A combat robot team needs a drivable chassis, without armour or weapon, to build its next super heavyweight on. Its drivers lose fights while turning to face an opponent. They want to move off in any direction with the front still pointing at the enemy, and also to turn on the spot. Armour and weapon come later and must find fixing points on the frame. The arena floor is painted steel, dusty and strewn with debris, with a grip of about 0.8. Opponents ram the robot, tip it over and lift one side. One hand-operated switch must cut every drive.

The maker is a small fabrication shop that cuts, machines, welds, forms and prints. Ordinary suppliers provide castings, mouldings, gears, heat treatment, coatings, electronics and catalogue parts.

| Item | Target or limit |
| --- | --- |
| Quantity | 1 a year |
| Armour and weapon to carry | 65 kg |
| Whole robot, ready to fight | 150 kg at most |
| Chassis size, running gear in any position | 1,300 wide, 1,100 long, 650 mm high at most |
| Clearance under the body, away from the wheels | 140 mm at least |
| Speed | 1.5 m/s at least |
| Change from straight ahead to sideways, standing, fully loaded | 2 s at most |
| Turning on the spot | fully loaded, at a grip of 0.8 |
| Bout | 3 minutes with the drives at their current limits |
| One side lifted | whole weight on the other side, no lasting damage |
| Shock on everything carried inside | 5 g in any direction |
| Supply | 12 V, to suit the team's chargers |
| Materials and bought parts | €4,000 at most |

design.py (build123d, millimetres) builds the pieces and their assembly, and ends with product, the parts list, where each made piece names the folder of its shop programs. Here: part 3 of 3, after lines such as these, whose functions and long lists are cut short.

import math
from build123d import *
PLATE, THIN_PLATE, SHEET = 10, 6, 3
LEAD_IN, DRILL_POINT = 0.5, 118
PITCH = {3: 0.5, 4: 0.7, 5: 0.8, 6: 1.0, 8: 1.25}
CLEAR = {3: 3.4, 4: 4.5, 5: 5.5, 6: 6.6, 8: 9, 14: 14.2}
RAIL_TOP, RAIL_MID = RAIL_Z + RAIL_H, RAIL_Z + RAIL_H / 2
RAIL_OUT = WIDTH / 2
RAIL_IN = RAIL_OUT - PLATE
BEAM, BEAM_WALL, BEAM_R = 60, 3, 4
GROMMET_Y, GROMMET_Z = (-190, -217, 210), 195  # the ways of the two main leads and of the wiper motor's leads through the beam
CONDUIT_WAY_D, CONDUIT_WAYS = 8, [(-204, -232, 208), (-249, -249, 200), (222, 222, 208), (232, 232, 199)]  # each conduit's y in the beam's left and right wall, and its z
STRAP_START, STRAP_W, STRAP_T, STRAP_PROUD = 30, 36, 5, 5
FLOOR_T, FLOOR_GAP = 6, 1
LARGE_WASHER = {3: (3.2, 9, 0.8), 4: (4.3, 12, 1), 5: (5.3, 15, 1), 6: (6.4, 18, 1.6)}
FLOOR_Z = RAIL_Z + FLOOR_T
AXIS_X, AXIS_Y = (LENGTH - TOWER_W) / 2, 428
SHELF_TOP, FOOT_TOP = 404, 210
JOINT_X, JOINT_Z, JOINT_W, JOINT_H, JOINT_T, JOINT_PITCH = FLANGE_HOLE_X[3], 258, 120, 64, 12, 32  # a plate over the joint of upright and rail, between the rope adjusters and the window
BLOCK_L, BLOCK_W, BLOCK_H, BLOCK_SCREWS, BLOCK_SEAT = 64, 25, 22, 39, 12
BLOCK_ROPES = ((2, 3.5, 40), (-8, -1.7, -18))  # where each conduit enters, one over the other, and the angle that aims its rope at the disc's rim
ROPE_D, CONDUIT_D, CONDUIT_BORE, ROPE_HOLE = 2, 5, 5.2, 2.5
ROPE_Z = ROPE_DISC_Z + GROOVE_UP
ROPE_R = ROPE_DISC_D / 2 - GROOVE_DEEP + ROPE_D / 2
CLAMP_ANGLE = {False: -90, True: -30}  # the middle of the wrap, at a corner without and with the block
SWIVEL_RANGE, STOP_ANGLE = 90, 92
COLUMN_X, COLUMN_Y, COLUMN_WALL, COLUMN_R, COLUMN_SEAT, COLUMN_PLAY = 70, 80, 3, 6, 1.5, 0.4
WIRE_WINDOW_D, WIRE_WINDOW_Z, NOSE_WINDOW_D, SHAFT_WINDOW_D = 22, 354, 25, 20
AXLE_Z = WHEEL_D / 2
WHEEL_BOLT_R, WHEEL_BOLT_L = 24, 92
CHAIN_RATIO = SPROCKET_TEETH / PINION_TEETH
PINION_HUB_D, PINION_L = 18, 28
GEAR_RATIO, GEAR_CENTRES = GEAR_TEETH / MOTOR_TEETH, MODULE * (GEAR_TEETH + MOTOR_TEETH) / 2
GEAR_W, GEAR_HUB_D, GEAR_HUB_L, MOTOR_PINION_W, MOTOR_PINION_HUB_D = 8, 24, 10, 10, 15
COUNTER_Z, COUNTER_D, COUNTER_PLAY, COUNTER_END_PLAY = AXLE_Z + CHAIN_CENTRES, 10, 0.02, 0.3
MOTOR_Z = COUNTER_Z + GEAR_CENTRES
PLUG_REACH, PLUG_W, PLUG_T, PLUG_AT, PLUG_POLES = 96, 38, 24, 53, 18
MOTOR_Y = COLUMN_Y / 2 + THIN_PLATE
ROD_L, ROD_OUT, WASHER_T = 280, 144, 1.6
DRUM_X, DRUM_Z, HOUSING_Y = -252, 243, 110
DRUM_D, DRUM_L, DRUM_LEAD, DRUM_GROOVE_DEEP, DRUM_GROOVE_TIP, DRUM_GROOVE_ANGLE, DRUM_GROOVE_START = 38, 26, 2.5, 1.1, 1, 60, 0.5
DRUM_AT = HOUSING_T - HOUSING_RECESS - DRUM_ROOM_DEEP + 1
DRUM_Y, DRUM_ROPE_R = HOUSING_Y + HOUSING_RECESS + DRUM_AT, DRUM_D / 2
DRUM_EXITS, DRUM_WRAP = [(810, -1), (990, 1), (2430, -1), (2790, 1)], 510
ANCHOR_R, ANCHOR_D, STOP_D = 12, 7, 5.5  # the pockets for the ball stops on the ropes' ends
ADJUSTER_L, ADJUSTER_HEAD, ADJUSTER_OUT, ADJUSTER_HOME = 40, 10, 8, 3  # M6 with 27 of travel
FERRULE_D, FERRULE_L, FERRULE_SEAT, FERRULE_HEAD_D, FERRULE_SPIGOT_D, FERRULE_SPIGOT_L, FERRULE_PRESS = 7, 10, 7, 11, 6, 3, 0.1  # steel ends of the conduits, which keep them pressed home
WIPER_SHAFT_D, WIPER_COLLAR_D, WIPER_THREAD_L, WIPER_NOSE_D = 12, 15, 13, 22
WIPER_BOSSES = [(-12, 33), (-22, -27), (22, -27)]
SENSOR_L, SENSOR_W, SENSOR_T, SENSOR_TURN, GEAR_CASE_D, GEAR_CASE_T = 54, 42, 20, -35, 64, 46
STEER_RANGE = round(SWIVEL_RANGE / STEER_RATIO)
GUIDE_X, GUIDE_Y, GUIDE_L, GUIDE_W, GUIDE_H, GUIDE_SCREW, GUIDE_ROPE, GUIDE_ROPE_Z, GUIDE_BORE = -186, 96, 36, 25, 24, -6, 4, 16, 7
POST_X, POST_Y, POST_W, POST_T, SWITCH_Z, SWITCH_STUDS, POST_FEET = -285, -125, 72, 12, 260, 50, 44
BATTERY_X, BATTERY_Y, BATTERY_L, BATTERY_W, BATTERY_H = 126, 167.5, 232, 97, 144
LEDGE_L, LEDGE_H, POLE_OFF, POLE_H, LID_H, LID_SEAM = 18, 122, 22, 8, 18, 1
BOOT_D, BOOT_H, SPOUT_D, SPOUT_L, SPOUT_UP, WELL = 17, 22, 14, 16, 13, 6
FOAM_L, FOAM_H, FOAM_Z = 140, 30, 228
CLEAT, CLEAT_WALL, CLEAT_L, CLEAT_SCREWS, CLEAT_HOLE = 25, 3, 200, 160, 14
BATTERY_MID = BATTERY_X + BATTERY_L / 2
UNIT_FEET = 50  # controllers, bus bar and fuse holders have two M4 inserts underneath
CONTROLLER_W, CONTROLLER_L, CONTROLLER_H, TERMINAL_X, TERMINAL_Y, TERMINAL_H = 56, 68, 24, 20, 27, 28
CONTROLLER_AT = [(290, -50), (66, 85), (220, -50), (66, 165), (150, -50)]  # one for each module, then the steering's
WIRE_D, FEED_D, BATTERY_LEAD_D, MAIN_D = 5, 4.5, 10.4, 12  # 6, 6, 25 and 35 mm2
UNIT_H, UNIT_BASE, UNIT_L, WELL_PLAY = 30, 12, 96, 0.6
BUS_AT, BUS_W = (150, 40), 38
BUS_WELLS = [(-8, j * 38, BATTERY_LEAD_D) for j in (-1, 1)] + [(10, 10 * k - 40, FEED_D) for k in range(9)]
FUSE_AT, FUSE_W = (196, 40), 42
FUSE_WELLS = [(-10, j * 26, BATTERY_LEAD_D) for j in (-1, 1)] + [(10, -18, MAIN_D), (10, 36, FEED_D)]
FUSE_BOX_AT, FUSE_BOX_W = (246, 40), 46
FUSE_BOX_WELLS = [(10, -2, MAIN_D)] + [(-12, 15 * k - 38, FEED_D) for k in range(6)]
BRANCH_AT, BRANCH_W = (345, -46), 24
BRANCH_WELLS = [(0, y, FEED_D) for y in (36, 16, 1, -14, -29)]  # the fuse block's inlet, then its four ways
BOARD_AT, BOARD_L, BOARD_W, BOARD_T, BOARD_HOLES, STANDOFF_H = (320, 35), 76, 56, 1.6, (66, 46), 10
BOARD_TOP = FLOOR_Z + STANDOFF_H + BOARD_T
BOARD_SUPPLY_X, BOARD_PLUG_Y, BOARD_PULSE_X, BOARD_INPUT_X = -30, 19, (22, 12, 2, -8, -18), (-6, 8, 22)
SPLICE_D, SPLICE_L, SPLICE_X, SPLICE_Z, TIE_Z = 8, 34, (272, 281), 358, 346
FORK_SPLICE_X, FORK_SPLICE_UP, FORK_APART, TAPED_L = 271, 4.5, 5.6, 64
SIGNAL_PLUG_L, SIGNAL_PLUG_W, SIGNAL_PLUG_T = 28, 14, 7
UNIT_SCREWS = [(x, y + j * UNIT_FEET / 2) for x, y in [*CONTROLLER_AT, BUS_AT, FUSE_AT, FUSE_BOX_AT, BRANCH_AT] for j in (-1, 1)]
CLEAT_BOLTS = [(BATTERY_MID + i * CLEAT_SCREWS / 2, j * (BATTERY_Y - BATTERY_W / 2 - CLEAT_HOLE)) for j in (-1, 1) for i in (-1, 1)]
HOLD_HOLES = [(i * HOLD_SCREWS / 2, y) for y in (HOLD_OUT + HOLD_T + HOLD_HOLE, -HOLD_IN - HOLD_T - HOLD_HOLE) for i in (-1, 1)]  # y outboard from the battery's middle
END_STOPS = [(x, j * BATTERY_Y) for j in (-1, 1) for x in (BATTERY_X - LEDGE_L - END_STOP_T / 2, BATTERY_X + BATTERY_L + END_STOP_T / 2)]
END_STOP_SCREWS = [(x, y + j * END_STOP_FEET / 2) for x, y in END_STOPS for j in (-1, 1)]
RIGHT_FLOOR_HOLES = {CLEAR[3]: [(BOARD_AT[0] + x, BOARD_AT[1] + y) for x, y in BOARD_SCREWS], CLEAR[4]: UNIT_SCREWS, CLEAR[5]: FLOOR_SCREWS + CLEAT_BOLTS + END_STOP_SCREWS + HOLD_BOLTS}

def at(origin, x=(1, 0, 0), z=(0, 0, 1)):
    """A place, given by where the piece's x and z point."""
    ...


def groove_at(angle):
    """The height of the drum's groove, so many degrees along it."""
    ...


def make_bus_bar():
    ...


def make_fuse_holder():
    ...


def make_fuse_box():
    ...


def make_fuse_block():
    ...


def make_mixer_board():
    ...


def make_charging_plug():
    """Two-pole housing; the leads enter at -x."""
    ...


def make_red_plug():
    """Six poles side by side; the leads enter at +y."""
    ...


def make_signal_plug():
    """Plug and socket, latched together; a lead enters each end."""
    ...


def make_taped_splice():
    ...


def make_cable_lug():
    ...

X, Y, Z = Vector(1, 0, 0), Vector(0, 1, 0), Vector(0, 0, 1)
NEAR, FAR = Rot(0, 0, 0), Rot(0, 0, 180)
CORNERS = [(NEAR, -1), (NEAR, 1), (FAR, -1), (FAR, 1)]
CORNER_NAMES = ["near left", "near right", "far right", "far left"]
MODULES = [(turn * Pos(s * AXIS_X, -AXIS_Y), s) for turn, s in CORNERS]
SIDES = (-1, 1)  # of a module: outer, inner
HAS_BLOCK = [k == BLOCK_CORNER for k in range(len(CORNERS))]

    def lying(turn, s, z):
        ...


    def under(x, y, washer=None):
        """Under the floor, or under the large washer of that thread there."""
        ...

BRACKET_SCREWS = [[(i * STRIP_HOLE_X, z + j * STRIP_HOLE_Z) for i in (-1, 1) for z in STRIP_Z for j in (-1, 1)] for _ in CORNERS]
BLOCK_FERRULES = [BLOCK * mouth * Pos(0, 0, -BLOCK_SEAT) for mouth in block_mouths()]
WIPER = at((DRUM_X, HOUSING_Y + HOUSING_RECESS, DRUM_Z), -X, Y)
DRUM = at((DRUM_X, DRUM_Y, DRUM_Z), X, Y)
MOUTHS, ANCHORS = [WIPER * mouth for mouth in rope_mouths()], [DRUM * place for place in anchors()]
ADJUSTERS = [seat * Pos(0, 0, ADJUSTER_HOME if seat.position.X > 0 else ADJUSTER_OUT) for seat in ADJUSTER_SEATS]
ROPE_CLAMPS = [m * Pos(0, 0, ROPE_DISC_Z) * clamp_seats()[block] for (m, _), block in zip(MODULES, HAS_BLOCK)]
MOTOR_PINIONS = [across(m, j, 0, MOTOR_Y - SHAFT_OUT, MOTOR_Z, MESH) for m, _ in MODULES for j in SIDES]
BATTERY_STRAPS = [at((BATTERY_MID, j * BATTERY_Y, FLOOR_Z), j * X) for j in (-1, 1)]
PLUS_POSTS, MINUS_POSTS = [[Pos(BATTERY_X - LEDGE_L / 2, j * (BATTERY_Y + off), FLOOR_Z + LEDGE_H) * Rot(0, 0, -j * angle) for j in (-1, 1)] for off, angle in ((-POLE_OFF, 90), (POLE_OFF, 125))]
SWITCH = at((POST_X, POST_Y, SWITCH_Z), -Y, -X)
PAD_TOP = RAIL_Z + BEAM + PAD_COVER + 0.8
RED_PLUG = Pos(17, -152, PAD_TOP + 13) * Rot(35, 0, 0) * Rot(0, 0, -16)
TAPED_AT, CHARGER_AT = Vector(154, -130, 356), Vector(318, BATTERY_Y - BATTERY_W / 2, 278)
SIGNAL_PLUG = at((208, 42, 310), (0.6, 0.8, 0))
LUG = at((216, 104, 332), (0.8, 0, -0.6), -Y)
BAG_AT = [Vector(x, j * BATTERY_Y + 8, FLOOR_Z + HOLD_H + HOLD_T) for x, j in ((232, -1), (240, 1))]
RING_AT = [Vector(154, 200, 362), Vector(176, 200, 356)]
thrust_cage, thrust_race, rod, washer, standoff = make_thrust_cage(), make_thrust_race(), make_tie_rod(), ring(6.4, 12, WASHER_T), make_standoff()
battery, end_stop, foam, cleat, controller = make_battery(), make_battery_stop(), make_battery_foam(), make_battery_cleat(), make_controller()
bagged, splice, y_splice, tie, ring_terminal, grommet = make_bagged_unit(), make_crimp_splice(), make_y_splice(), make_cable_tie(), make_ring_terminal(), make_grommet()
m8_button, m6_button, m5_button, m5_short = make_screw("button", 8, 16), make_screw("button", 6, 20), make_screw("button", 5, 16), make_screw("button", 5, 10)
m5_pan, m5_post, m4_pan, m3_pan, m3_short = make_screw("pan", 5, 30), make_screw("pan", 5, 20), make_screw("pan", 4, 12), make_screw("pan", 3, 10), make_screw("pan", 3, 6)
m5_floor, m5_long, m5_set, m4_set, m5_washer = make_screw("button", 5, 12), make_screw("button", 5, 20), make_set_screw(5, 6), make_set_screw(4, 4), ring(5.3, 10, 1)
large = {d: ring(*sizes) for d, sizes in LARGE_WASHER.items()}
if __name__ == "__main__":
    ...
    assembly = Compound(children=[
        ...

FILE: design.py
        *[place * at((x, y, -FLOOR_T - STRAP_T), z=-Z) * m5_long for place in BATTERY_STRAPS for x, y in HOLD_HOLES[2:]],  # Inner tongue screw
        *[Pos(x, y, FLOOR_Z) * end_stop for x, y in END_STOPS],  # Battery stop
        *[under(x, y, 5) * m5_button for x, y in END_STOP_SCREWS],  # Stop screw
        *[Pos(BATTERY_X + FOAM_L / 2, j * (RAIL_IN + BATTERY_Y + BATTERY_W / 2) / 2, FOAM_Z) * foam for j in (-1, 1)],  # Battery foam
        *[at((BATTERY_MID, j * (BATTERY_Y - BATTERY_W / 2), FLOOR_Z), -j * X) * cleat for j in (-1, 1)],  # Battery cleat
        *[Pos(x, y, FLOOR_Z + CLEAT_WALL) * m5_post for x, y in CLEAT_BOLTS],  # Cleat screw
        *[Pos(x, y, FLOOR_Z) * controller for x, y in CONTROLLER_AT],  # Controller
        Pos(*BUS_AT, FLOOR_Z) * make_bus_bar(),  # Bus bar-1
        Pos(*FUSE_AT, FLOOR_Z) * make_fuse_holder(),  # Fuse holder-1
        Pos(*FUSE_BOX_AT, FLOOR_Z) * make_fuse_box(),  # Fuse box-1
        Pos(*BRANCH_AT, FLOOR_Z) * make_fuse_block(),  # Fuse block-1
        *[under(x, y) * large[4] for x, y in UNIT_SCREWS],  # Unit washer
        *[under(x, y, 4) * m4_pan for x, y in UNIT_SCREWS],  # Unit screw
        Pos(*BOARD_AT, FLOOR_Z + STANDOFF_H) * make_mixer_board(),  # Mixer board-1
        *[Pos(x, y, FLOOR_Z) * standoff for x, y in RIGHT_FLOOR_HOLES[CLEAR[3]]],  # Standoff
        *[under(x, y) * large[3] for x, y in RIGHT_FLOOR_HOLES[CLEAR[3]]],  # Standoff washer
        *[under(x, y, 3) * m3_pan for x, y in RIGHT_FLOOR_HOLES[CLEAR[3]]],  # Standoff screw
        *[Pos(x, y, BOARD_TOP) * m3_short for x, y in RIGHT_FLOOR_HOLES[CLEAR[3]]],  # Board screw
        *[Pos(place) * bagged for place in BAG_AT],  # Receiver
        at(CHARGER_AT, X, -Y) * make_charging_plug(),  # Charging plug-1
        LUG * make_cable_lug(),  # Cable lug-1
        RED_PLUG * make_red_plug(),  # Red plug-1
        SIGNAL_PLUG * make_signal_plug(),  # Signal plug-1
        at(TAPED_AT, Y, X) * make_taped_splice(),  # Taped splice-1
        *[Pos(place) * ring_terminal for place in RING_AT],  # Ring terminal
        *[turn * Pos(s * x, -RAIL_OUT - SPLICE_D / 2, SPLICE_Z) * splice for turn, s in CORNERS for x in SPLICE_X],  # Tower splice
        *[lying(turn, s, TIE_Z) * tie for turn, s in CORNERS],  # Cable tie
        *[turn * at((s * FORK_SPLICE_X, -AXIS_Y, WIRE_WINDOW_Z + j * FORK_SPLICE_UP), Y, -s * X) * y_splice for turn, s in CORNERS for j in SIDES],  # Module splice
    ])

    def copies(name, count, first=1):
        return [f"{name}-{n}" for n in range(first, first + count)]

    def of(k, name, each=1):
        """The copies of a piece that belong to corner k."""
        return copies(name, each, k * each + 1)

    def point(place, p):
        return [round(v, 2) for v in (place * Pos(p)).position]

    def way(place, v):
        return [round(a - b, 4) for a, b in zip((place * Pos(v)).position, place.position)]

    def put(names, come=Z, travel=60):
        return {"put": [names] if isinstance(names, str) else names, "from": list(come), "travel": travel}

    def cable(d, finish, *legs, start=None, end=None):
        """A lead through (body, place, points) legs; start and end are the ways in which it leaves and meets its terminals. An Axis is a point with its way."""
        stops = [(body, Vector(point(place, p.position)), Vector(way(place, p.direction))) if isinstance(p, Axis) else (body, Vector(point(place, p)), None) for body, place, points in legs for p in points]
        runs = [b[1] - a[1] for a, b in zip(stops, stops[1:])]
        ways = [Vector(way(legs[0][1], start)) if start else runs[0], *(a + b for a, b in zip(runs, runs[1:])), Vector(way(legs[-1][1], end)) if end else runs[-1]]
        return {"d": d, "finish": finish, "through": [[body, list(p), [round(v, 3) for v in (w if own is None else own).normalized()]] for (body, p, own), w in zip(stops, ways)]}

    def lay(d, finish, points, start=None, end=None, place=NEAR):
        return cable(d, finish, ("frame", place, points), start=start, end=end)

    def bent(radius, *corners):
        """Straight runs and round bends, as points with their ways; a corner's fourth number is a radius of its own."""
        spots = [Vector(*tuple(c)[:3]) for c in corners]
        points = [Axis(spots[0], spots[1] - spots[0])]
        for a, b, c, corner in zip(spots, spots[1:], spots[2:], corners[1:]):
            into, out, r = (b - a).normalized(), (c - b).normalized(), (*corner, radius)[3]
            angle = math.radians(into.get_angle(out))
            inward, steps = (out - into * into.dot(out)).normalized(), math.ceil(angle / 0.8)
            middle = b - into * r * math.tan(angle / 2) + inward * r
            for t in (angle * k / steps for k in range(steps + 1)):
                points.append(Axis(middle + (into * math.sin(t) - inward * math.cos(t)) * r, into * math.cos(t) + inward * math.sin(t)))
        return points + [Axis(spots[-1], spots[-1] - spots[-2])]

    def made(folder, material=None, finish=None):
        return {"folder": folder, "material": material or "aluminium 6061-T6", "finish": finish or "aluminium"}

    def unit(name, material, finish, grams, threads=()):
        return {"bought": name, "material": material, "finish": finish, "grams": grams, "threads": list(threads)}

    def thread(d, start, end, male=False):
        return {"male": male, "d": d, "pitch": PITCH[d], "from": list(start), "to": list(end)}

    YELLOW, NAVY, BLUE, COPPER, BLACK, BEIGE, PINK = "#e6e45a plastic", "#3a5cb0 plastic", "#6cb8e8 plastic", "#d39a84 plastic", "black rubber", "#b9c4a8 plastic", "#ead2d6 plastic"
    WHITE, RED = "#dce6ea plastic", "#c81e2d plastic"
    FAN_MOTOR = "radiator fan motor 12 V 150 W, 2800 rpm, 0.5 N m at 16 A, d 100, shaft 8 with flat, with plug"
    WIPER_MOTOR = "wiper-type worm gear motor 12 V 50 W, 30 rpm, 16 N m at 12 A, keyed shaft 12 with M8 end, with multi-turn potentiometer"
    WHEEL, THRUST = "solid wheel 150 x 35, ribbed nylon centre, 3 bolt holes, rubber, 100 kg", "needle thrust bearing AXK 85110 with two AS washers"
    MAIN_SWITCH, SWIVEL_BEARING = "battery main switch 12 V 300 A, 500 A for 1 min, with key", "thin section bearing 80 x 100 x 10, radial, 15 kN"
    POST_NUT = [thread(6, (0, 0, 0), (0, 0, POLE_H + 1))]
    INSERTS = [thread(4, (0, j * UNIT_FEET / 2, 0), (0, j * UNIT_FEET / 2, 8)) for j in (-1, 1)]
    pieces = {
        **{name: made(name.lower().replace(" ", "_")) for name in (
            "Side rail", "End rail", "Cross beam", "Upright", "Joint plate", "Rope flange", "Conduit flange", "Gusset", "Bracket strip", "Cheek", "Rope disc", "Column", "Top hub",
            "Motor plate", "Clamp plate", "Sprocket carrier", "Rope drum", "Battery cleat", "Battery stop", "Floor bearer", "Shelf", "Foot plate")},
        "Upper bush": made("bush", "acetal (POM)", "#3c3c42 plastic"), "Strap pad": made("strap_pad", "rubber", BLACK),
        **{name: made(name.lower().replace(" ", "_"), "mild steel S235", "blackened steel") for name in ("Floor strap", "Battery strap")},
        "Tongue strap": made("tongue_strap", "steel S355", "blackened steel"),
        "Left floor": made("left_floor", "PC", "#c6cac6 plastic"), "Right floor": made("right_floor", "PC", "#c6cac6 plastic"),
        **{name: made(name.lower().replace(" ", "_"), "acetal (POM)", WHITE) for name in ("Conduit block", "Guide block", "Drum housing")},
        "Switch post": made("switch_post", "HDPE", WHITE),
        **{name: made(name.lower().replace(" ", "_"), "steel C45", "steel") for name in ("Motor pinion", "Gear", "Countershaft", "Pinion", "Wheel sprocket")},
        "Fork leg": made("fork_leg", "mild steel S235", "steel"), "Axle sleeve": made("axle_sleeve", "free-cutting steel 11SMnPb30", "steel"),
        "Battery foam": made("battery_foam", "foam", "white foam"),
        "Mixer board": made("mixer_board", "FR4", "green"),
        "Beam pad": unit("foam edge padding 74 x 36, faced with brown tape", "foam", "#9a866a plastic", 60),
        "Fan motor": unit(FAN_MOTOR, "steel", "black paint", 1500), "Motor shaft": unit(FAN_MOTOR, "steel", "steel", 38),
        "Wiper gear case": unit(WIPER_MOTOR, "zinc alloy", "zinc alloy", 520, [thread(6, (x, y, 0), (x, y, -12)) for x, y in WIPER_BOSSES]),
        "Wiper can": unit(WIPER_MOTOR, "steel", "black paint", 780), "Wiper sensor box": unit(WIPER_MOTOR, "pbt", "black plastic", 45),
        "Wiper shaft": unit(WIPER_MOTOR, "steel", "steel", 60, [thread(8, (0, 0, DRUM_AT + DRUM_L - LEAD_IN), (0, 0, DRUM_AT + DRUM_L - LEAD_IN + WIPER_THREAD_L), True)]),
        "Wheel centre": unit(WHEEL, "pa6", "#b4c4d0 plastic", 225), "Tyre": unit(WHEEL, "rubber", "#34343a rubber", 340),
        "Thrust cage": unit(THRUST, "steel", "steel", 92), "Thrust race": unit(THRUST, "steel", "steel", 29),
        "Bearing outer ring": {"bought": "BEARING 6003"}, "Bearing inner ring": {"bought": "BEARING 6003"},
        "Countershaft outer ring": {"bought": "BEARING 698"}, "Countershaft inner ring": {"bought": "BEARING 698"},
        "Swivel outer ring": unit(SWIVEL_BEARING, "bearing steel", "ground steel", 69.8), "Swivel inner ring": unit(SWIVEL_BEARING, "bearing steel", "ground steel", 62.5),
        "Swivel balls": unit(SWIVEL_BEARING, "steel balls in a brass cage", "brass", 19.3),
        "Countershaft key": unit("parallel key DIN 6885 A 3 x 3, cut from key steel to 63", "steel", "steel", 4.4), "Shim ring": unit(f"shim ring DIN 988 13 x 19 x 1, or thinner or thicker to leave {COUNTER_END_PLAY} of end play", "steel", "steel", 1.2),
        "Stop pin": unit("slotted spring pin ISO 8752 8 x 22, heavy duty, 42.76 kN", "spring steel", "oiled spring steel", 4.9),
        **{name: unit("TIG filler rod ER4043, as welded", "aluminium", "aluminium", grams) for name, grams in (("Gusset weld", 1.7), ("Shelf weld", 1.7), ("Gusset tack", 0.3), ("Strip tack", 0.3), ("Tip tack", 0.2), ("Toe tack", 0.2))},
        "Chain": unit("roller chain 04C-1, simplex, 100 pitches", "steel", "grey steel", 89),
        "Battery": unit("sealed lead battery 12 V 26 Ah, 250 x 97 block, M6 posts", "abs and lead", "black plastic", 9500,
                        [thread(6, (-LEDGE_L / 2, j * POLE_OFF, LEDGE_H), (-LEDGE_L / 2, j * POLE_OFF, LEDGE_H + POLE_H), True) for j in (-1, 1)]),
        "Terminal fuse": unit("battery terminal fuse 150 A with M6 nut and insulating boot", "pbt and brass", "black plastic", 25, POST_NUT),

        "Terminal cap": unit("battery terminal lug 25 mm2 with M6 nut and insulating boot", "pbt and brass", "black plastic", 18, POST_NUT),
        "Controller": unit("reversing speed controller 12 V 80 A, adjustable current limit, servo pulse input, with fan", "pbt", "black plastic", 115, INSERTS),
        "Bus bar": unit("bus bar 300 A, eleven terminals, with cover", "pbt and brass", "black plastic", 170, INSERTS),
        "Fuse holder": unit("two-way fuse holder 300 A with cover, with fuses of 250 and 30 A", "pbt and brass", "black plastic", 160, INSERTS),
        "Fuse box": unit("six-way fuse box 300 A with cover, with five fuses of 60 A and a thermal breaker of 15 A", "pbt and brass", "black plastic", 220, INSERTS),
        "Fuse block": unit("blade fuse block with cover, four ways, with fuses of 2, 30 and 30 A", "pbt and brass", "black plastic", 80, INSERTS),
        "Rope stop": unit("swaged ball stop 5.5 for 2 mm rope", "steel", "steel", 0.7),
        "Rope adjuster": unit("Bowden cable adjuster M6 x 40", "steel", "zinc steel", 13, [thread(6, (0, 0, 0), (0, 0, -ADJUSTER_L), True)]),
        "Block ferrule": unit("steel ferrule 7 x 10 for 5 mm Bowden conduit", "steel", "zinc steel", 1.8),
        "Housing ferrule": unit("stepped steel ferrule 11 x 13 for 5 mm Bowden conduit", "steel", "zinc steel", 6.7),
        "Main switch": unit(MAIN_SWITCH, "zinc alloy", "zinc steel", 260, [thread(6, (0, 0, 0), (0, 0, -22), True), *(thread(5, (0, j * SWITCH_STUDS / 2, 30), (0, j * SWITCH_STUDS / 2, -49), True) for j in (-1, 1))]),
        "Switch key": unit(MAIN_SWITCH, "pa6", "red plastic", 12),
        "Receiver": unit("radio receiver 5 V, 6 channels, in an antistatic bag", "abs", "chrome", 45),
        "Charging plug": unit("two-pole battery connector 120 A, grey", "pc", "#a9b8bc plastic", 110),
        "Red plug": unit("six-pole power connector 45 A, red", "pc", RED, 30),
        "Signal plug": unit("three-pole in-line signal connector", "pa6", WHITE, 2),
        "Taped splice": unit("harness splice 6 x 6 mm2, taped", "pvc", "black plastic", 35),
        "Cable lug": unit("bare cable lug 25 mm2, M8", "copper", "copper", 14),
        "Ring terminal": unit("insulated ring terminal 6 mm2, M5", "pvc and copper", YELLOW, 2),
        "Tower splice": unit("insulated butt splice 6 mm2", "pvc and copper", YELLOW, 3), "Module splice": unit("insulated three-way splice, 6 mm2 to 2 x 6 mm2", "pvc and copper", YELLOW, 5),
        "Grommet": unit("rubber cable grommet, bore 13, groove 20 x 3, flange 24", "rubber", BLACK, 2.3),
        **{name: unit(f"large washer ISO 7093 M{d}, {LARGE_WASHER[d][1]} x {LARGE_WASHER[d][2]}", "steel", "zinc steel", grams) for name, d, grams in (
            ("Wiper washer", 6, 2.8), ("Housing washer", 6, 2.8), ("Floor washer", 5, 1.2), ("Panel washer", 5, 1.2), ("Unit washer", 4, 0.8), ("Standoff washer", 3, 0.35))},
        "Cable tie": unit("cable tie 3.6 x 200, nylon", "pa6", "#dfe2cf plastic", 1),
        "Wheel bolt": unit(f"slotted pan head screw ISO 1580 M6 x 100, cut to {WHEEL_BOLT_L}", "steel", "zinc steel", 21, [thread(6, (0, 0, -WHEEL_BOLT_L / 2), (0, 0, -WHEEL_BOLT_L), True)]),
        "Standoff": unit("brass board spacer M3 x 10, tapped through", "brass", "brass", 1.6, [thread(3, (0, 0, 0), (0, 0, STANDOFF_H))]),
        **{name: {"bought": size, "finish": "blackened steel"} for name, size in {
            "Joint screw": "ISO7380 M6x20", "Flange screw": "ISO7380 M8x16", "Bracket screw": "ISO7380 M8x16", "Lid screw": "ISO7380 M5x10", "Rope screw": "ISO7380 M5x10", "Rope washer": "ISO7089 M5", "Axle": "ISO4762 M14x140",
            "Leg screw": "ISO4762 M6x16", "Wiper screw": "ISO4762 M6x45", "Pinion screw": "ISO4026 M4x4", "Gear screw": "ISO4026 M5x6"}.items()},
        **{name: {"bought": size, "finish": "zinc steel"} for name, size in {
            "Strap screw": "ISO7380 M5x16", "Floor screw": "ISO7380 M5x12", "Stop screw": "ISO7380 M5x16", "Cleat screw": "ISO7045 M5x20", "Housing screw": "ISO7380 M6x20", "Block screw": "ISO7045 M5x30",
            "Guide screw": "ISO7045 M5x40", "Post screw": "ISO7045 M5x20", "Unit screw": "ISO7045 M4x12", "Standoff screw": "ISO7045 M3x10", "Board screw": "ISO7045 M3x6",
            "Tie rod": "ROD M6x280", "Rod washer": "ISO7089 M6", "Rod nut": "ISO7040 M6", "Adjuster nut": "ISO4035 M6", "Jam nut": "ISO4032 M6", "Switch nut": "ISO4032 M6", "Stud nut": "ISO4032 M5",
            "Wheel nut": "ISO7040 M6", "Floor nut": "ISO7040 M5", "Axle nut": "ISO7040 M14", "Drum washer": "ISO7089 M8", "Drum nut": "ISO7040 M8",
            "Strap nut": "CLINCH M5", "Outer tongue screw": "ISO7380 M5x16", "Inner tongue screw": "ISO7380 M5x20"}.items()},
    }

    # Screws in tapped metal, the set screws and the jam nuts are set with thread lock, but no screw that passes a floor panel, which the liquid would crack:
    #   these have a dry nylon patch or a lock nut, and are drawn up lightly on their large washers, M5 to 1.5 N m, which is 10 MPa on the polycarbonate.
    # The joint screws sit just above the floor's edge, so they have a dry patch too, but are drawn up tight.
    # The clamp plates spring on the motors: each tie rod's lock nuts go three quarters of a turn past touching, crosswise, and are not drawn up to a torque.
    # The middle nut holds the main switch and its two studs keep it from turning; their own nuts are only run on part way.
    bodies = {"frame": ["Side rail-1"], "drum": ["Wiper shaft-1", "Rope drum-1", "Drum washer-1", "Drum nut-1", *copies("Rope stop", 4)], "key": ["Switch key-1"]}
    joins = [*([f"Side rail-{n}", other, "weld"] for n in (1, 2) for other in ("End rail-1", "End rail-2", "Cross beam-1")),
             *([a, b, "weld"] for a, b in zip(copies("Floor bearer", 4), ("Cross beam-1", "Cross beam-1", "End rail-1", "End rail-2"))),
             *([c, f"Battery strap-{k + 1}", "press"] for k in range(2) for c in of(k, "Strap nut", 4)), *([f"Strap pad-{n}", f"Battery strap-{n}", "glue"] for n in (1, 2)),
             *([c, "Conduit block-1", "press"] for c in copies("Block ferrule", 2)), *([c, "Drum housing-1", "press"] for c in copies("Housing ferrule", 4)),
             *([f"Battery foam-{n}", f"Side rail-{n}", "glue"] for n in (1, 2)),
             ["Beam pad-1", "Cross beam-1", "glue"],
             *([f"Receiver-{n}", f"Battery strap-{n}", "glue"] for n in (1, 2)), ["Charging plug-1", "Battery-2", "glue"]]
    joints = [{"name": "steer", "type": "hinge", "on": "frame", "moves": "drum", "at": [DRUM_X, DRUM_Y, DRUM_Z], "axis": [0, 1, 0], "range": [-STEER_RANGE, STEER_RANGE]},
              {"name": "main switch", "type": "hinge", "on": "frame", "moves": "key", "at": [POST_X, POST_Y, SWITCH_Z], "axis": [-1, 0, 0], "range": [0, 90], "holds_by": ["Main switch-1", "Switch key-1"]}]
    # Steering at a standstill, at a grip of 0.8 and a liner friction of 0.05, takes 11 N m as it stands and 15 with the payload (27 at 1.4 and 0.08), and far less when rolling.
    # The peak is the controller's 14 A limit. The motor's 50 W out of 144 are those of a worm that locks itself, and holds the setting.
    drives = [{"joint": "steer", "by": ["Wiper gear case-1", "Wiper shaft-1"], "rated": 16, "peak": 19, "speed": 180}]
    couples = []
    order = [put("Side rail-1"), put(["End rail-1", "End rail-2", "Cross beam-1"], Y), put("Side rail-2", Y), put(copies("Upright", 4)), put(copies("Floor bearer", 4), -Z),
             put(copies("Grommet", 3), -X, 15), put(copies("Grommet", 3, 4), X, 15), put([*copies("Floor strap", 2), *copies("Tongue strap", 2)], -Z), put(copies("Strap screw", 12), -Z, 30),
             put(["Left floor-1", "Right floor-1"], Z, 420), put(copies("Floor washer", 8), Z, 20), put(copies("Floor screw", 8), Z, 30), put(copies("Lid screw", 2), Z, 20), put("Beam pad-1"),
             put(copies("Joint plate", 2), Y), put(copies("Joint plate", 2, 3), -Y), put(copies("Joint screw", 16), Y, 30), put(copies("Joint screw", 16, 17), -Y, 30)]

    for k, ((module, s), name) in enumerate(zip(MODULES, CORNER_NAMES)):
        def one(piece):
            return of(k, piece)[0]

        def two(piece):
            return of(k, piece, 2)

        out = Vector(way(module, -Y))
        ways = (out, -out)
        plain = HAS_BLOCK[:k].count(False)
        flange = "Conduit flange-1" if HAS_BLOCK[k] else f"Rope flange-{plain + 1}"
        bodies[f"{name} module"] = [*map(one, ("Rope disc", "Stop pin", "Rope washer", "Rope screw", "Swivel inner ring", "Column", "Top hub", "Thrust cage", "Chain", "Axle", "Axle nut")),
                                    *(c for p in ("Motor plate", "Countershaft outer ring", "Shim ring", "Fan motor", "Clamp plate", "Fork leg", "Bearing inner ring", "Axle sleeve", "Module splice") for c in two(p)),
                                    *(c for p, n in (("Tie rod", 4), ("Jam nut", 4), ("Leg screw", 4), ("Rod washer", 8), ("Rod nut", 8)) for c in of(k, p, n))]
        bodies[f"{name} gears"] = [*map(one, ("Countershaft", "Countershaft key", "Pinion")), *two("Gear"), *two("Gear screw"), *two("Countershaft inner ring")]
        bodies[f"{name} wheels"] = [one("Wheel sprocket"), *(c for p in ("Sprocket carrier", "Wheel centre", "Tyre", "Bearing outer ring") for c in two(p)), *of(k, "Wheel bolt", 3), *of(k, "Wheel nut", 3)]
        joins += [[one("Upright"), f"Side rail-{k // 2 + 1}", "weld"], [one("Gusset"), flange, "weld"], [one("Gusset"), one("Foot plate"), "weld"],
                  *([c, other, "weld"] for c in two("Cheek") for other in (one("Shelf"), *two("Bracket strip"))),
                  *([c, one("Gusset"), "weld"] for c in (*two("Gusset weld"), one("Gusset tack"), one("Tip tack"))), *([c, one("Shelf"), "weld"] for c in (*of(k, "Shelf weld", 4), *two("Toe tack"))),
                  *([c, strip, "weld"] for c, strip in zip(of(k, "Strip tack", 4), 2 * two("Bracket strip"))),
                  *([one("Column"), other, "weld"] for other in (one("Rope disc"), one("Top hub"), *two("Motor plate"))),
                  [one("Upper bush"), one("Shelf"), "press"], [one("Swivel outer ring"), one("Foot plate"), "press"], [one("Stop pin"), one("Rope disc"), "press"],
                  *([a, b, "press"] for a, b in zip(two("Bearing outer ring"), two("Wheel centre"))), [one("Cable tie"), one("Upright"), "tie"]]
        joints += [{"name": f"{name} swivel", "type": "hinge", "on": "frame", "moves": f"{name} module", "at": point(module, (0, 0, SHELF_TOP)), "axis": [0, 0, 1], "range": [-SWIVEL_RANGE, SWIVEL_RANGE]},
                   {"name": f"{name} wheel", "type": "hinge", "on": f"{name} module", "moves": f"{name} wheels", "at": point(module, (0, 0, AXLE_Z)), "axis": [0, 1, 0]},
                   {"name": f"{name} countershaft", "type": "hinge", "on": f"{name} module", "moves": f"{name} gears", "at": point(module, (0, 0, COUNTER_Z)), "axis": [0, 1, 0]}]
        couples += [{"follows": f"{name} swivel", "drive": "steer", "ratio": -SWIVEL_RANGE / STEER_RANGE, "cable": True},
                    {"follows": f"{name} countershaft", "drive": f"{name} wheel", "ratio": CHAIN_RATIO, "between": [one("Pinion"), one("Wheel sprocket")], "belt": one("Chain")}]
        motors = []
        for n, (j, side) in enumerate(zip(SIDES, ("outer", "inner"))):
            rotor = bodies[f"{name} {side} rotor"] = [two(p)[n] for p in ("Motor shaft", "Motor pinion", "Pinion screw")]
            joints.append({"name": f"{name} {side} motor", "type": "hinge", "on": f"{name} module", "moves": f"{name} {side} rotor", "at": point(module, (0, j * MOTOR_Y, MOTOR_Z)), "axis": [0, 1, 0]})
            couples.append({"follows": f"{name} {side} motor", "drive": f"{name} countershaft", "ratio": -GEAR_RATIO, "between": [rotor[1], two("Gear")[n]]})
            motors += [{"group": f"{name} {side} motor", "steps": [put([two("Fan motor")[n], rotor[0]]), put(rotor[1], -ways[n], 30), put(rotor[2], way(MOTOR_PINIONS[2 * k + n], X), 10)]},
                       put(f"@{name} {side} motor", ways[n])]
        # Two motors of 0.5 N m, geared 58 / 18 x 52 / 13 = 12.9 at 94 %, run the robot at 1.7 m/s; at the controller's 55 A limit each gives 0.86 N m.
        # At 150 kg and a grip of 0.8 a wheel needs 13.8 N m to turn the robot on the spot, and would slip at 22, just above the limit.
        drives.append({"joint": f"{name} wheel", "by": [two("Fan motor")[0], two("Motor shaft")[0]], "rated": 12.1, "peak": 20.8, "speed": 1300})
        block = [put("Conduit block-1"), *(put(c, way(place, Z), 20) for c, place in zip(copies("Block ferrule", 2), BLOCK_FERRULES)), put(copies("Block screw", 2))]
        adjusters = [{"group": c, "steps": [put(c), put(nut, out, 45)]} for c, nut in zip(of(plain, "Rope adjuster", 2), of(plain, "Adjuster nut", 2))]
        order += [
            {"group": f"{name} foot", "steps": [put(flange), put(one("Gusset"), out), put(one("Foot plate"), out), put([*two("Gusset weld"), one("Gusset tack"), one("Tip tack")], Z, 10),
                                                put([one(f"Swivel {part}") for part in ("outer ring", "balls", "inner ring")], Z, 20), *block * HAS_BLOCK[k]]},
            put(f"@{name} foot", out), put(of(k, "Flange screw", 10), out, 25),
            *(step for group in adjusters if not HAS_BLOCK[k] for step in (group, put("@" + group["group"], -out, ADJUSTER_L + 2 * JOINT_T))),
            {"group": f"{name} module", "steps": [
                put(one("Rope disc")), put(one("Column")), put(one("Top hub")), *(put(c, w) for c, w in zip(two("Motor plate"), ways)), put(one("Stop pin"), -Z, 25),
                *({"put": [c], "path": [list(-w * (PINION_L + GEAR_HUB_L + GEAR_W) / 2), [0, 0, 160]]} for c, w in zip(two("Gear"), ways)), put(one("Pinion"), Z, 150),
                {"group": f"{name} countershaft", "steps": [put(one("Countershaft")), put(one("Countershaft key"), Z, 10)]}, put(f"@{name} countershaft", out, 100),
                *(put([a, b], w, 20) for a, b, w in zip(two("Countershaft outer ring"), two("Countershaft inner ring"), ways)), put(two("Gear screw"), Z, 120),
                *(put(c, w, 10) for c, w in zip(two("Shim ring"), ways)), *motors, *(put(c, w, 30) for c, w in zip(two("Clamp plate"), ways)),
                put(of(k, "Jam nut", 4), -Z, 25), put(of(k, "Tie rod", 4), out, ROD_L),
                *(put(of(k, p, 8)[4 * j:4 * j + 4], w, 30) for p in ("Rod washer", "Rod nut") for j, w in enumerate(ways)),
                *(put(one(p), way(ROPE_CLAMPS[k], Z), 20) for p in ("Rope washer", "Rope screw")), put([one("Thrust cage"), one("Thrust race")], Z, 30)]},
            put(f"@{name} module"),
            # The module is the bracket's mandrel: the strips are shimmed until the thrust bearing lies flat all round, and then screwed tight.
            {"group": f"{name} bracket", "steps": [put(one("Shelf")), put(two("Cheek")), put(two("Bracket strip"), -out), put([*of(k, "Shelf weld", 4), *of(k, "Strip tack", 4), *two("Toe tack")], out, 10),
                                                   put(one("Upper bush"), -Z, 20)]},
            put(f"@{name} bracket", Z, 170), put(copies("Bracket screw", len(BRACKET_SCREWS[k]), 1 + sum(map(len, BRACKET_SCREWS[:k]))), out, 25),
            put(two("Fork leg"), -Z), put(of(k, "Leg screw", 4), -Z, 25),
            {"group": f"{name} wheels", "steps": [
                put(one("Wheel sprocket")), *(put(c, w, 20) for c, w in zip(two("Sprocket carrier"), ways)), *(put([a, b], w, 20) for a, b, w in zip(two("Wheel centre"), two("Tyre"), ways)),
                put(of(k, "Wheel bolt", 3), out, 100), put(of(k, "Wheel nut", 3), -out, 20),
                *(put([a, b], w, 20) for a, b, w in zip(two("Bearing outer ring"), two("Bearing inner ring"), ways)), *(put(c, w) for c, w in zip(two("Axle sleeve"), ways))]},
            put(f"@{name} wheels", -Z, 120), put(one("Axle"), out, 140), put(one("Axle nut"), -out, 25), {"put": [one("Chain")], "in_place": "threaded"}]

    order += [
        {"group": "steering", "steps": [put("Drum housing-1"), *(put(c, way(place, Z), 10) for c, place in zip(copies("Housing ferrule", 4), MOUTHS)),
                                        put(["Wiper gear case-1", "Wiper can-1", "Wiper sensor box-1", "Wiper shaft-1"], -Y),
                                        put(copies("Wiper washer", 3), Y), put(copies("Wiper screw", 3), Y),
                                        put("Rope drum-1", Y), put(copies("Rope stop", 3), Y, 30), put("Rope stop-4", Y, 30), put("Drum washer-1", Y, 20), put("Drum nut-1", Y, 20)]},
        put("@steering", Z, 120), put(copies("Housing washer", 2), -Z, 10), put(copies("Housing screw", 2), -Z, 30), put("Guide block-1"), put("Guide screw-1"),
        {"group": "switch", "steps": [put("Switch post-1"), put(["Main switch-1", "Switch key-1"], -X), put(["Switch nut-1", *copies("Stud nut", 2)], X)]},
        put("@switch", Z, 120), put(copies("Battery cleat", 2)), put(copies("Cleat screw", 4), Z, 30), put(copies("Battery stop", 4)),
        put(copies("Panel washer", 15), -Z, 15), put([*copies("Post screw", 2), *copies("Floor nut", 5), *copies("Stop screw", 8)], -Z, 30),
        put([*copies("Controller", 5), "Bus bar-1", "Fuse holder-1", "Fuse box-1", "Fuse block-1"], Z, 90), put(copies("Standoff", 4)),
        put([*copies("Unit washer", len(UNIT_SCREWS)), *copies("Standoff washer", 4)], -Z, 10), put([*copies("Unit screw", len(UNIT_SCREWS)), *copies("Standoff screw", 4)], -Z, 20),
        put("Mixer board-1"), put(copies("Board screw", 4), Z, 20), put(copies("Battery", 2), Z, 160),
        *(step for k, name in enumerate(("near strap", "far strap")) for step in (
            {"group": name, "steps": [put(of(k, "Battery strap")), put(of(k, "Strap nut", 4), Z, 10), put(of(k, "Strap pad"), -Z, 150)]}, put("@" + name, Z, 160))),
        put([*copies("Outer tongue screw", 4), *copies("Inner tongue screw", 4)], -Z, 25), put([*copies("Terminal fuse", 2), *copies("Terminal cap", 2)], Z, 30),
        put([*copies("Battery foam", 2), *copies("Receiver", 2)]), put("Charging plug-1", -Y, 20),
        put(["Red plug-1", "Signal plug-1", "Taped splice-1", "Cable lug-1", *copies("Ring terminal", 2)], Z, 40),
        *(put([*of(k, "Tower splice", 2), *of(k, "Module splice", 2)], way(turn, -s * X), 130) for k, (turn, s) in enumerate(CORNERS)), {"put": copies("Cable tie", 4), "in_place": "tied"}]

    def terminal(n, i, j):
        return (CONTROLLER_AT[n][0] + i * TERMINAL_X, CONTROLLER_AT[n][1] + j * TERMINAL_Y, FLOOR_Z + TERMINAL_H)

    def wells(place, holes):
        return [(place[0] + x, place[1] + y, FLOOR_Z + UNIT_H - WELL) for x, y, _ in holes]

    bus, main_fuse, fuse_box, branch = wells(BUS_AT, BUS_WELLS), wells(FUSE_AT, FUSE_WELLS), wells(FUSE_BOX_AT, FUSE_BOX_WELLS), wells(BRANCH_AT, BRANCH_WELLS)

    def on_board(x, y, high=8):
        return (BOARD_AT[0] + x, BOARD_AT[1] + y, BOARD_TOP + high)

    def above(p, high, dx=0, dy=0):
        return (p[0] + dx, p[1] + dy, p[2] + high)

    def hop(d, finish, a, b, top, lane=50):
        """A lead that arches from one upright terminal to another; on its way to the two controllers by the beam it keeps to a lane, and goes round the far battery's end."""
        via = [(x, y, top) for x, y in ((270, lane + 4), (120, lane), (88, 96)) if b[0] < BATTERY_X - LEDGE_L and x < a[0] and y + 20 < b[1]]
        return lay(d, finish, bent(3.5 * d, a, (*a[:2], top), *via, (*b[:2], top), b))

    def coil(x, y, across, along, first, last, height):
        """Spare length, laid in loops from one angle to another."""
        turns = [math.radians(a) for a in range(first, last, 45 if last > first else -45)]
        spots = [(x + (across - 1.2 * abs(t - turns[0])) * math.cos(t) + 0.25 * along * math.sin(t), y + (along - 2 * abs(t - turns[0])) * math.sin(t)) for t in turns]
        return [(round(u), round(v), round(height(u, v) + 0.7 * abs(t - turns[0]))) for (u, v), t in zip(spots, turns)]

    def over_pad(x, _):
        return min(PAD_TOP + 5, PAD_TOP + 0.3 * (x + 75))

    cables = []
    low, high = SPLICE_Z - SPLICE_L / 2, SPLICE_Z + SPLICE_L / 2
    splice_y, gap_y = -RAIL_OUT - SPLICE_D / 2, -RAIL_OUT - THIN_PLATE / 2
    for (turn, s), name in zip(CORNERS, CORNER_NAMES):
        def handed(points):
            return [(s * x, y, z) for x, y, z in points]

        # The leads pass behind the cheek, between the bracket's strips, and drop through the hub, where they twist.
        for n, (j, finish) in enumerate(((-1, NAVY), (1, YELLOW))):
            y, z, level = j * WIRE_D - AXIS_Y, 471 + 8 * n, WIRE_WINDOW_Z + j * FORK_SPLICE_UP
            arch = [(SPLICE_X[1 - n], splice_y, SPLICE_Z), (SPLICE_X[1 - n], splice_y, high - 6), (SPLICE_X[1 - n], splice_y, high + 2), (262 - 5 * n, splice_y - 6, 402), (252 - 5 * n, splice_y, 440), (262, gap_y, z), (280, gap_y, z + 2), (312 - 2 * n, -290, z + 4),
                    (335 - 7 * n, -335, z - 2), (341 - 8 * n, -387, 448 + 3 * n), (341 - 7 * n, y + 4, 418)]
            drop = [(340 - 6 * n, -AXIS_Y, 381), *((x, -AXIS_Y, level) for x in (AXIS_X - COLUMN_X / 2, FORK_SPLICE_X + SPLICE_L / 2, FORK_SPLICE_X + SPLICE_L / 2 - 2 * WELL))]
            cables.append(cable(WIRE_D, finish, ("frame", turn, handed(arch)), (f"{name} module", turn, handed(drop)), start=Z, end=-s * X))
            for side in SIDES:
                plug_y, pole_z = side * (MOTOR_Y + PLUG_AT) - AXIS_Y, MOTOR_Z + j * PLUG_POLES / 2
                mouth_y, out_x = side * FORK_APART / 2 - AXIS_Y, AXIS_X - PLUG_REACH
                loop = [(FORK_SPLICE_X - SPLICE_L / 2 + 2 * WELL, mouth_y, level), (out_x - 18, mouth_y, level), (out_x - 27 - 2 * j, plug_y, pole_z), (out_x, plug_y, pole_z)]
                # The motors face each other, so their poles are crossed; one keeps its own red lead.
                cables.append(cable(WIRE_D, RED if (name, side, j) == ("far left", 1, 1) else finish, (f"{name} module", turn, bent(23, *handed(loop)))))

    def feed(k, n, finish, points):
        turn, s = CORNERS[k]
        return lay(FEED_D, finish, [*(point(turn, (s * SPLICE_X[n], splice_y, z)) for z in (SPLICE_Z, low + 6, low - 2)), *points, terminal(k, 2 * n - 1, -1)], -Z, -Z)

    cables += [
        feed(0, 0, BLUE, [(-250, -286, 311), (-195, -290, 287), (-131, -292, 267), (-66, -294, 254), (-10, -290, 256), (47, -272, 266), (144, -235, 295), (211, -226, 332), (285, -184, 341), (312, -122, 333), (280, -84, 262)]),
        feed(0, 1, COPPER, [(-262, -292, 292), (-196, -298, 257), (-122, -302, 240), (-48, -300, 246), (27, -286, 260), (154, -241, 292), (230, -226, 336), (297, -168, 344), (322, -110, 330), (313, -80, 258)]),
        feed(1, 0, BLUE, [(258, -272, 312), (240, -238, 312), (211, -221, 333), (177, -182, 339), (160, -118, 337), (130, -30, 290), (54, 44, 250)]),
        feed(1, 1, COPPER, [(262, -286, 308), (212, -250, 289), (144, -235, 289), (88, -210, 299), (64, -170, 316), (76, -120, 326), (92, -20, 296), (86, 52, 248)]),
        feed(2, 0, BLUE, [(246, 268, 326), (254, 226, 338), (307, 196, 340), (372, 110, 332), (340, 10, 290), (240, -55, 268), (203, -76, 240)]),
        feed(2, 1, COPPER, [(250, 280, 316), (246, 240, 340), (312, 202, 346), (380, 112, 337), (350, 0, 296), (275, -60, 268), (242, -77, 240)]),
        feed(3, 0, BLUE, [(-250, 272, 306), (-212, 253, 278), (-160, 240, 262), (-70, 236, 260), *coil(-58, 120, 108, 135, 45, -1125, over_pad), (24, 66, 278), (50, 38, 288), (77, 66, 293), (78, 130, 296), (74, 180, 284), (56, 176, 258), (48, 146, 240)]),
        feed(3, 1, COPPER, [(-254, 282, 310), (-214, 259, 284), (-160, 247, 268), (-70, 246, 268), *coil(-60, 118, 114, 143, 45, -765, over_pad), (32, 60, 270), (56, 28, 280), (84, 58, 284), (86, 120, 290), (86, 166, 292), (86, 182, 270), (86, 160, 250), (86, 141, 234)]),
    ]
    # Batteries, fuses, main switch and bus bar
    def spout(post, x):
        return point(post, (x, 0, SPOUT_UP))

    for n, j in enumerate((-1, 1)):
        plus, minus = PLUS_POSTS[n], MINUS_POSTS[n]
        cables += [lay(BATTERY_LEAD_D, BLACK, bent(32, spout(plus, SPOUT_L - WELL), spout(plus, 44), above(main_fuse[n], 42), main_fuse[n])),
                   lay(BATTERY_LEAD_D, BLACK, bent(32, spout(minus, SPOUT_L - WELL), spout(minus, 34), (97, j * 100, 296), above(bus[n], 42), bus[n]))]
    for n, (i, goal) in enumerate(((-1, main_fuse[2]), (1, fuse_box[0]))):
        start, y, lane_y, lane_x, z = point(SWITCH, (i * 10, -32, 48)), GROMMET_Y[n], -226 - 13 * n, 380 + 14 * n, GROMMET_Z
        cables.append(lay(MAIN_D, BLACK, bent(37, start, (*start[:2], z - 6), (-300 - 33 * n, y, z - 6), (-80, y, z), (46, y, z), (100, lane_y, z), (lane_x, lane_y, z, 37 + 13 * n),
                                              (lane_x, -120 + 20 * n, z), (lane_x, -10 + 40 * n, 262), (*goal[:2], 262), goal)))
    for n, (plus, minus) in enumerate(((3, 2), (4, 9), (2, 3), (5, 10), (1, 4))):
        cables += [hop(FEED_D, COPPER, fuse_box[plus], terminal(n, -1, 1), 234, 30 + 5 * n), hop(FEED_D, BLUE, bus[minus], terminal(n, 1, 1), 229, 50 + 2 * n)]
    # Wiper motor and sensor, along the far rail
    for n, (finish, d, goal) in enumerate(((WHITE, 3, terminal(4, -1, -1)), (WHITE, 3, terminal(4, 1, -1)), ("light grey plastic", 3, on_board(BOARD_INPUT_X[2], BOARD_PLUG_Y)))):
        y, z = GROMMET_Y[2] + 3.5 * (n - 1), GROMMET_Z - 3
        tail = [(112, 60, 190), (110, -30, 200), (106, -66, 216), above(goal, 28, -15)] if n < 2 else [(113, 100, 215), (200, 104, 232), (320, 85, 236), above(goal, 24)]
        cables.append(lay(d, finish, [point(WIPER, (20, -8 + 3 * n, -GEAR_CASE_T - 10)), (-296, 62, 214 + 3 * n), (-306, 120, 190), (-296, 226, 185 + 3.2 * n),
                                      *((x, 262 - off, 184 + 3.2 * n) for x, off in ((-276, 6), (-250, 0), (-220, 0), (-170, 0), (-140, 2), (-112, 16))), (-66, y + 6, z), (-30, y, z), (30, y, z), (60, y, z),
                                      (90, y - 2, z + 4), (101, 196, 207 + 3.5 * n), (101, 138, 207 + 3.5 * n), (104, 108, 198 + 3.5 * n), *tail, goal], end=-Z))
    # The mixer board's supply, its pulses to the controllers, and the receivers. A signal lead's two or three cores are drawn as one
    cables += [hop(FEED_D, COPPER, fuse_box[6], branch[0], 239),
               *(lay(2, PINK, [source, above(source, 8), above(source, 30, lean), *via, on_board(BOARD_SUPPLY_X - 15, y, 12), on_board(BOARD_SUPPLY_X - 3, y, 3)], Z, X)
                 for source, lean, via, y in ((branch[1], -10, [(276, 14, 230)], 2.5), (bus[5], 10, [(206, 35, 240), (250, 24, 230)], -2.5)))]
    cables += [hop(2, PINK, on_board(BOARD_PULSE_X[n], -BOARD_PLUG_Y), (x + CONTROLLER_W / 2 - 4, y, FLOOR_Z + TERMINAL_H), 241 + 2 * n) for n, (x, y) in enumerate(CONTROLLER_AT)]
    cables += [
        lay(3.5, BEIGE, [BAG_AT[1] + (-43, 0, 9), (150, 146, 338), (118, 104, 329), *coil(168, 42, 60, 54, 180, 990, lambda _, y: 292 + 0.3 * (y - 42)), (168, 12, 301), point(SIGNAL_PLUG, (-SIGNAL_PLUG_L / 2, 0, 0))],
            -X, way(SIGNAL_PLUG, X)),
        lay(2.5, WHITE, [point(SIGNAL_PLUG, (SIGNAL_PLUG_L / 2, 0, 0)), (240, 70, 304), (276, 66, 276), (308, 56, 234), on_board(BOARD_INPUT_X[0], BOARD_PLUG_Y)], way(SIGNAL_PLUG, X), -Z),
        lay(2.5, PINK, [BAG_AT[0] + (43, 0, 9), (312, -134, 336), (335, -102, 329), (345, -66, 298), (340, 0, 284), (334, 44, 276), (328, 56, 246), on_board(BOARD_INPUT_X[1], BOARD_PLUG_Y)], X, -Z)]
    # The aerials hang out of the bags, which would screen them.
    cables += [lay(2, WHITE, [BAG_AT[0] + (-43, 0, 9), (150, -142, 333), (104, -132, 326), (72, -146, 308), (78, -186, 292), (104, -200, 290)], -X),
               lay(2, PINK, [BAG_AT[1] + (43, 0, 9), (318, 156, 333), (334, 116, 331), (322, 106, 312), (270, 110, 312), (236, 110, 296), (190, 112, 292)], X)]
    # Harness for what is still to come, and the charging plug
    for n in range(6):
        a = math.radians(72 * n)
        at_tape = TAPED_AT + Vector(0, math.cos(a), math.sin(a)) * 5 * (n < 5)
        cables.append(lay(FEED_D, BLUE, [point(RED_PLUG, (8 * n - 20, 14, 4)), (12 + 8 * n, -118 - 2 * n, 308 - 3 * n), (56 + 6 * n, -126 - 2 * n, 352 - 4 * n), at_tape - (TAPED_L / 2, 0, 0)], way(RED_PLUG, Y), X))
        if n % 2:
            goal = branch[2 + n // 2] if n < 5 else bus[6]
            tail = [(346, -78 + 5 * n, 292), above(goal, 34)] if n < 5 else [(340, -40, 300), (250, 25, 280), above(goal, 40, 16)]
            cables.append(lay(FEED_D, COPPER, [at_tape + (TAPED_L / 2, 0, 0), (250, -116 + n, 346 + n), (328, -96 + n, 329 + n), *tail, above(goal, 8), goal], X, -Z))
    cables += [lay(FEED_D, finish, [place, place + (14, -6, -16), (215, 190 - 5 * n, 350), (280, 172 - 7 * n, 350), (366, 92, 330 + 5 * n), via, above(goal, 46, 12), above(goal, 8), goal], -Z, -Z)
               for n, (finish, place, via, goal) in enumerate(zip((COPPER, BLUE), RING_AT[::-1], ((378, 0, 300), (300, 62, 280)), (branch[4], bus[7])))]
    plus_pole, minus_pole = [CHARGER_AT + (-40, -11, z) for z in (-11, 11)]
    cables += [lay(FEED_D, BLACK, bent(16, pole, pole - (18, 0, 0), above(goal, high), goal)) for pole, goal, high in ((plus_pole, main_fuse[3], 34), (minus_pole, bus[8], 76))]
    # The lead with the bare lug is a spare, and dead: its other end is capped and tied to the grey plug.
    cables.append(lay(BATTERY_LEAD_D, BLACK, [minus_pole + (0, 0, 7), (262, 104, 302), point(LUG, (34, 0, 6))]))

    # Steering: two loops of 2 mm 7 x 19 rope, breaking at 2.9 kN, each from the drum round the two discs of one side and back, in PTFE-lined conduit.
    # Each is set to 250 N, and then carries 490 N at most with the payload, so that no disc lags the drum by a degree of rope stretch; the steel ferrules bear on the acetal with 15 MPa at most.
    # Tension and bedding in take 12 mm of each loop; the near loop's adjusters have 44 mm left, the far loop's as much. A jammed module's clamp slips before the rope breaks.
    def on_axis(place, z, *radius):
        return (*point(place, (0, 0, z)), *radius)

    def through_beam(n, reach):
        left, right, z = CONDUIT_WAYS[n]
        return [(x, (left + right) / 2 + (right - left) * x / (BEAM - BEAM_WALL), z) for x in (-reach, reach)]

    seat, (far_out, far_back, near_out, near_back) = FERRULE_L - FERRULE_SEAT, MOUTHS
    near_left, far_right, far_left = ADJUSTERS[:2], ADJUSTERS[2:4], ADJUSTERS[4:]
    guide_x, guide_z = GUIDE_X + GUIDE_ROPE, FLOOR_Z + GUIDE_ROPE_Z
    near_conduits = [
        bent(60, on_axis(near_out, seat), on_axis(near_out, 37, 26), (guide_x, 134, guide_z, 26), (guide_x, 72, guide_z), (-104, -174, 206), *through_beam(0, 44),
             (88, -289, 221.5), on_axis(BLOCK_FERRULES[0], 46, 100), on_axis(BLOCK_FERRULES[0], seat)),
        bent(100, on_axis(BLOCK_FERRULES[1], seat), on_axis(BLOCK_FERRULES[1], 136, 30), *through_beam(1, 50)[::-1], on_axis(near_left[0], 46, 30), on_axis(near_left[0], seat)),
        bent(100, on_axis(near_left[1], seat), on_axis(near_left[1], 40), on_axis(near_back, 115, 50), on_axis(near_back, seat))]
    far_conduits = [
        bent(80, on_axis(far_out, seat), on_axis(far_out, 111), on_axis(far_left[0], 20), on_axis(far_left[0], seat)),
        bent(100, on_axis(far_left[1], seat), on_axis(far_left[1], 42, 30), *through_beam(2, 50), on_axis(far_right[0], 41, 30), on_axis(far_right[0], seat)),
        bent(100, on_axis(far_right[1], seat), on_axis(far_right[1], 42, 30), *through_beam(3, 200)[::-1], (-345, 226, 199, 45), on_axis(far_back, 60, 45), on_axis(far_back, seat))]
    cables += [lay(CONDUIT_D, BLACK, points) for points in near_conduits + far_conduits]

    def wrap(k, ends):
        """The rope round a corner's disc, with more wrap on each side of the clamp than the disc can turn."""
        module, block = MODULES[k][0], HAS_BLOCK[k]
        first, last, step = (90, -150, -15) if block else (0, -180, -15)
        groove = [point(module, (ROPE_R * math.cos(math.radians(a)), ROPE_R * math.sin(math.radians(a)), ROPE_Z)) for a in range(first, last + step, step)]
        reach = [BLOCK_W / math.cos(math.radians(aim)) - BLOCK_SEAT + 2 for *_, aim in BLOCK_ROPES] if block else [ADJUSTER_L] * 2
        come, go = [[point(place, (0, 0, z)) for z in (1 - far, -far)] for place, far in zip(ends, reach)]
        clamp = (CLAMP_ANGLE[block] - first) // step
        return [("frame", NEAR, [*come, *groove[:clamp]]), (f"{CORNER_NAMES[k]} module", NEAR, [groove[clamp]]), ("frame", NEAR, [*groove[clamp + 1:], *go[::-1]])]

    def on_drum(n):
        """A rope's end, from its ball through the drum's wall and along the groove to where it leaves."""
        leaves, wound = DRUM_EXITS[n]
        turns = range(leaves + wound * (DRUM_WRAP - 60), leaves - wound, -30 * wound)
        return [("drum", ANCHORS[n], [(0, 0, z) for z in (ANCHOR_D / 2, 9, 13)]),
                ("frame", DRUM, [(DRUM_ROPE_R * math.cos(math.radians(a)), DRUM_ROPE_R * math.sin(math.radians(a)), groove_at(a)) for a in turns])]

    for n, conduits, corners in ((2, near_conduits, ((1, BLOCK_FERRULES), (0, near_left))), (0, far_conduits, ((3, far_left), (2, far_right)))):
        runs = [("frame", NEAR, points) for points in conduits]
        cables.append(cable(ROPE_D, "blackened steel", *on_drum(n), runs[0], *wrap(*corners[0]), runs[1], *wrap(*corners[1]), runs[2],
                            *((body, place, points[::-1]) for body, place, points in on_drum(n + 1)[::-1])))

    product = {
        "name": "Swerve chassis of a combat robot",
        "yearly": 1,
        "pieces": pieces, "bodies": bodies, "joins": joins, "joints": joints, "couples": couples, "drives": drives, "order": order,
        # 12 V rail: two 26 Ah batteries in parallel, each with a 150 A fuse on its plus post and 25 mm2 leads, through the 250 A main fuse and the 300 A main switch,
        #   which cuts every drive, to the fuse box, by 35 mm2 leads; the bus bar returns. 130 A in steady driving, 234 A with every controller at its limit.
        #   Posts, fuses and bar are under covers. From the fuse box on the wire is 6 mm2, rated 105 C and 60 A, and each branch has its own fuse.
        # Controllers 1 to 4 (80 A, their limit set to 55, fused 60): the two fan motors of the near left, near right, far right and far left module, by the blue and copper
        #   feeds, the tower splices, the yellow and dark blue leads through the hub and the three-way splices. Each feeds its own fan, and brakes by shorting its motors.
        # Controller 5 (limit set to 14 A, behind the 15 A thermal breaker, which a stall doesn't trip): the wiper motor, 12 A, by the two white 2.5 mm2 leads along the far rail;
        #   its potentiometer goes to the mixer board by the grey lead.
        # 5 V rail: the mixer board's regulator, 0.07 A, for its processor, the sensor and both receivers, each of which returns all its channels on one core
        #   (beige and pink lead); the board sends each controller its pulses, and a controller without pulses stops.
        # Fuse block, behind the fuse box's fifth 60 A fuse: 2 A for the board, twice 30 A for the red plug of the weapon to come; the way to the lamp's ring terminal has no fuse yet, and is dead.
        # The grey plug charges through the fuse holder's 30 A way, with the switch off. Neither pole is bonded to the frame.
        "cables": cables,
        "rolls": {"along": [1, 0, 0], "wheels": [[f"{name} wheel", *of(k, "Tyre", 2)] for k, name in enumerate(CORNER_NAMES)]},
        "tools": [{"on": "Cross beam-1", "at": [0, 0, RAIL_TOP], "payload_kg": 65}],  # armour and weapon, up to the super heavyweight limit
        "carries": [{"on": copies("Side rail", 2), "newtons": 640}],
        "show": [{"move": {"roll": 450}, "seconds": 0.9}, {"move": {"steer": STEER_RANGE}, "seconds": 1.8}, {"move": {"steer": -STEER_RANGE / 3}, "seconds": 2.4},
                 {"move": {"steer": 0}, "seconds": 0.6}, {"move": {"roll": 0}, "seconds": 0.9}],
        "spec": {"grams": 85000, "volts": 12,
                 "loads": [{"joint": "steer", "newton_metres": 19}, *({"joint": f"{name} wheel", "newton_metres": 20.8} for name in CORNER_NAMES)]},
    }
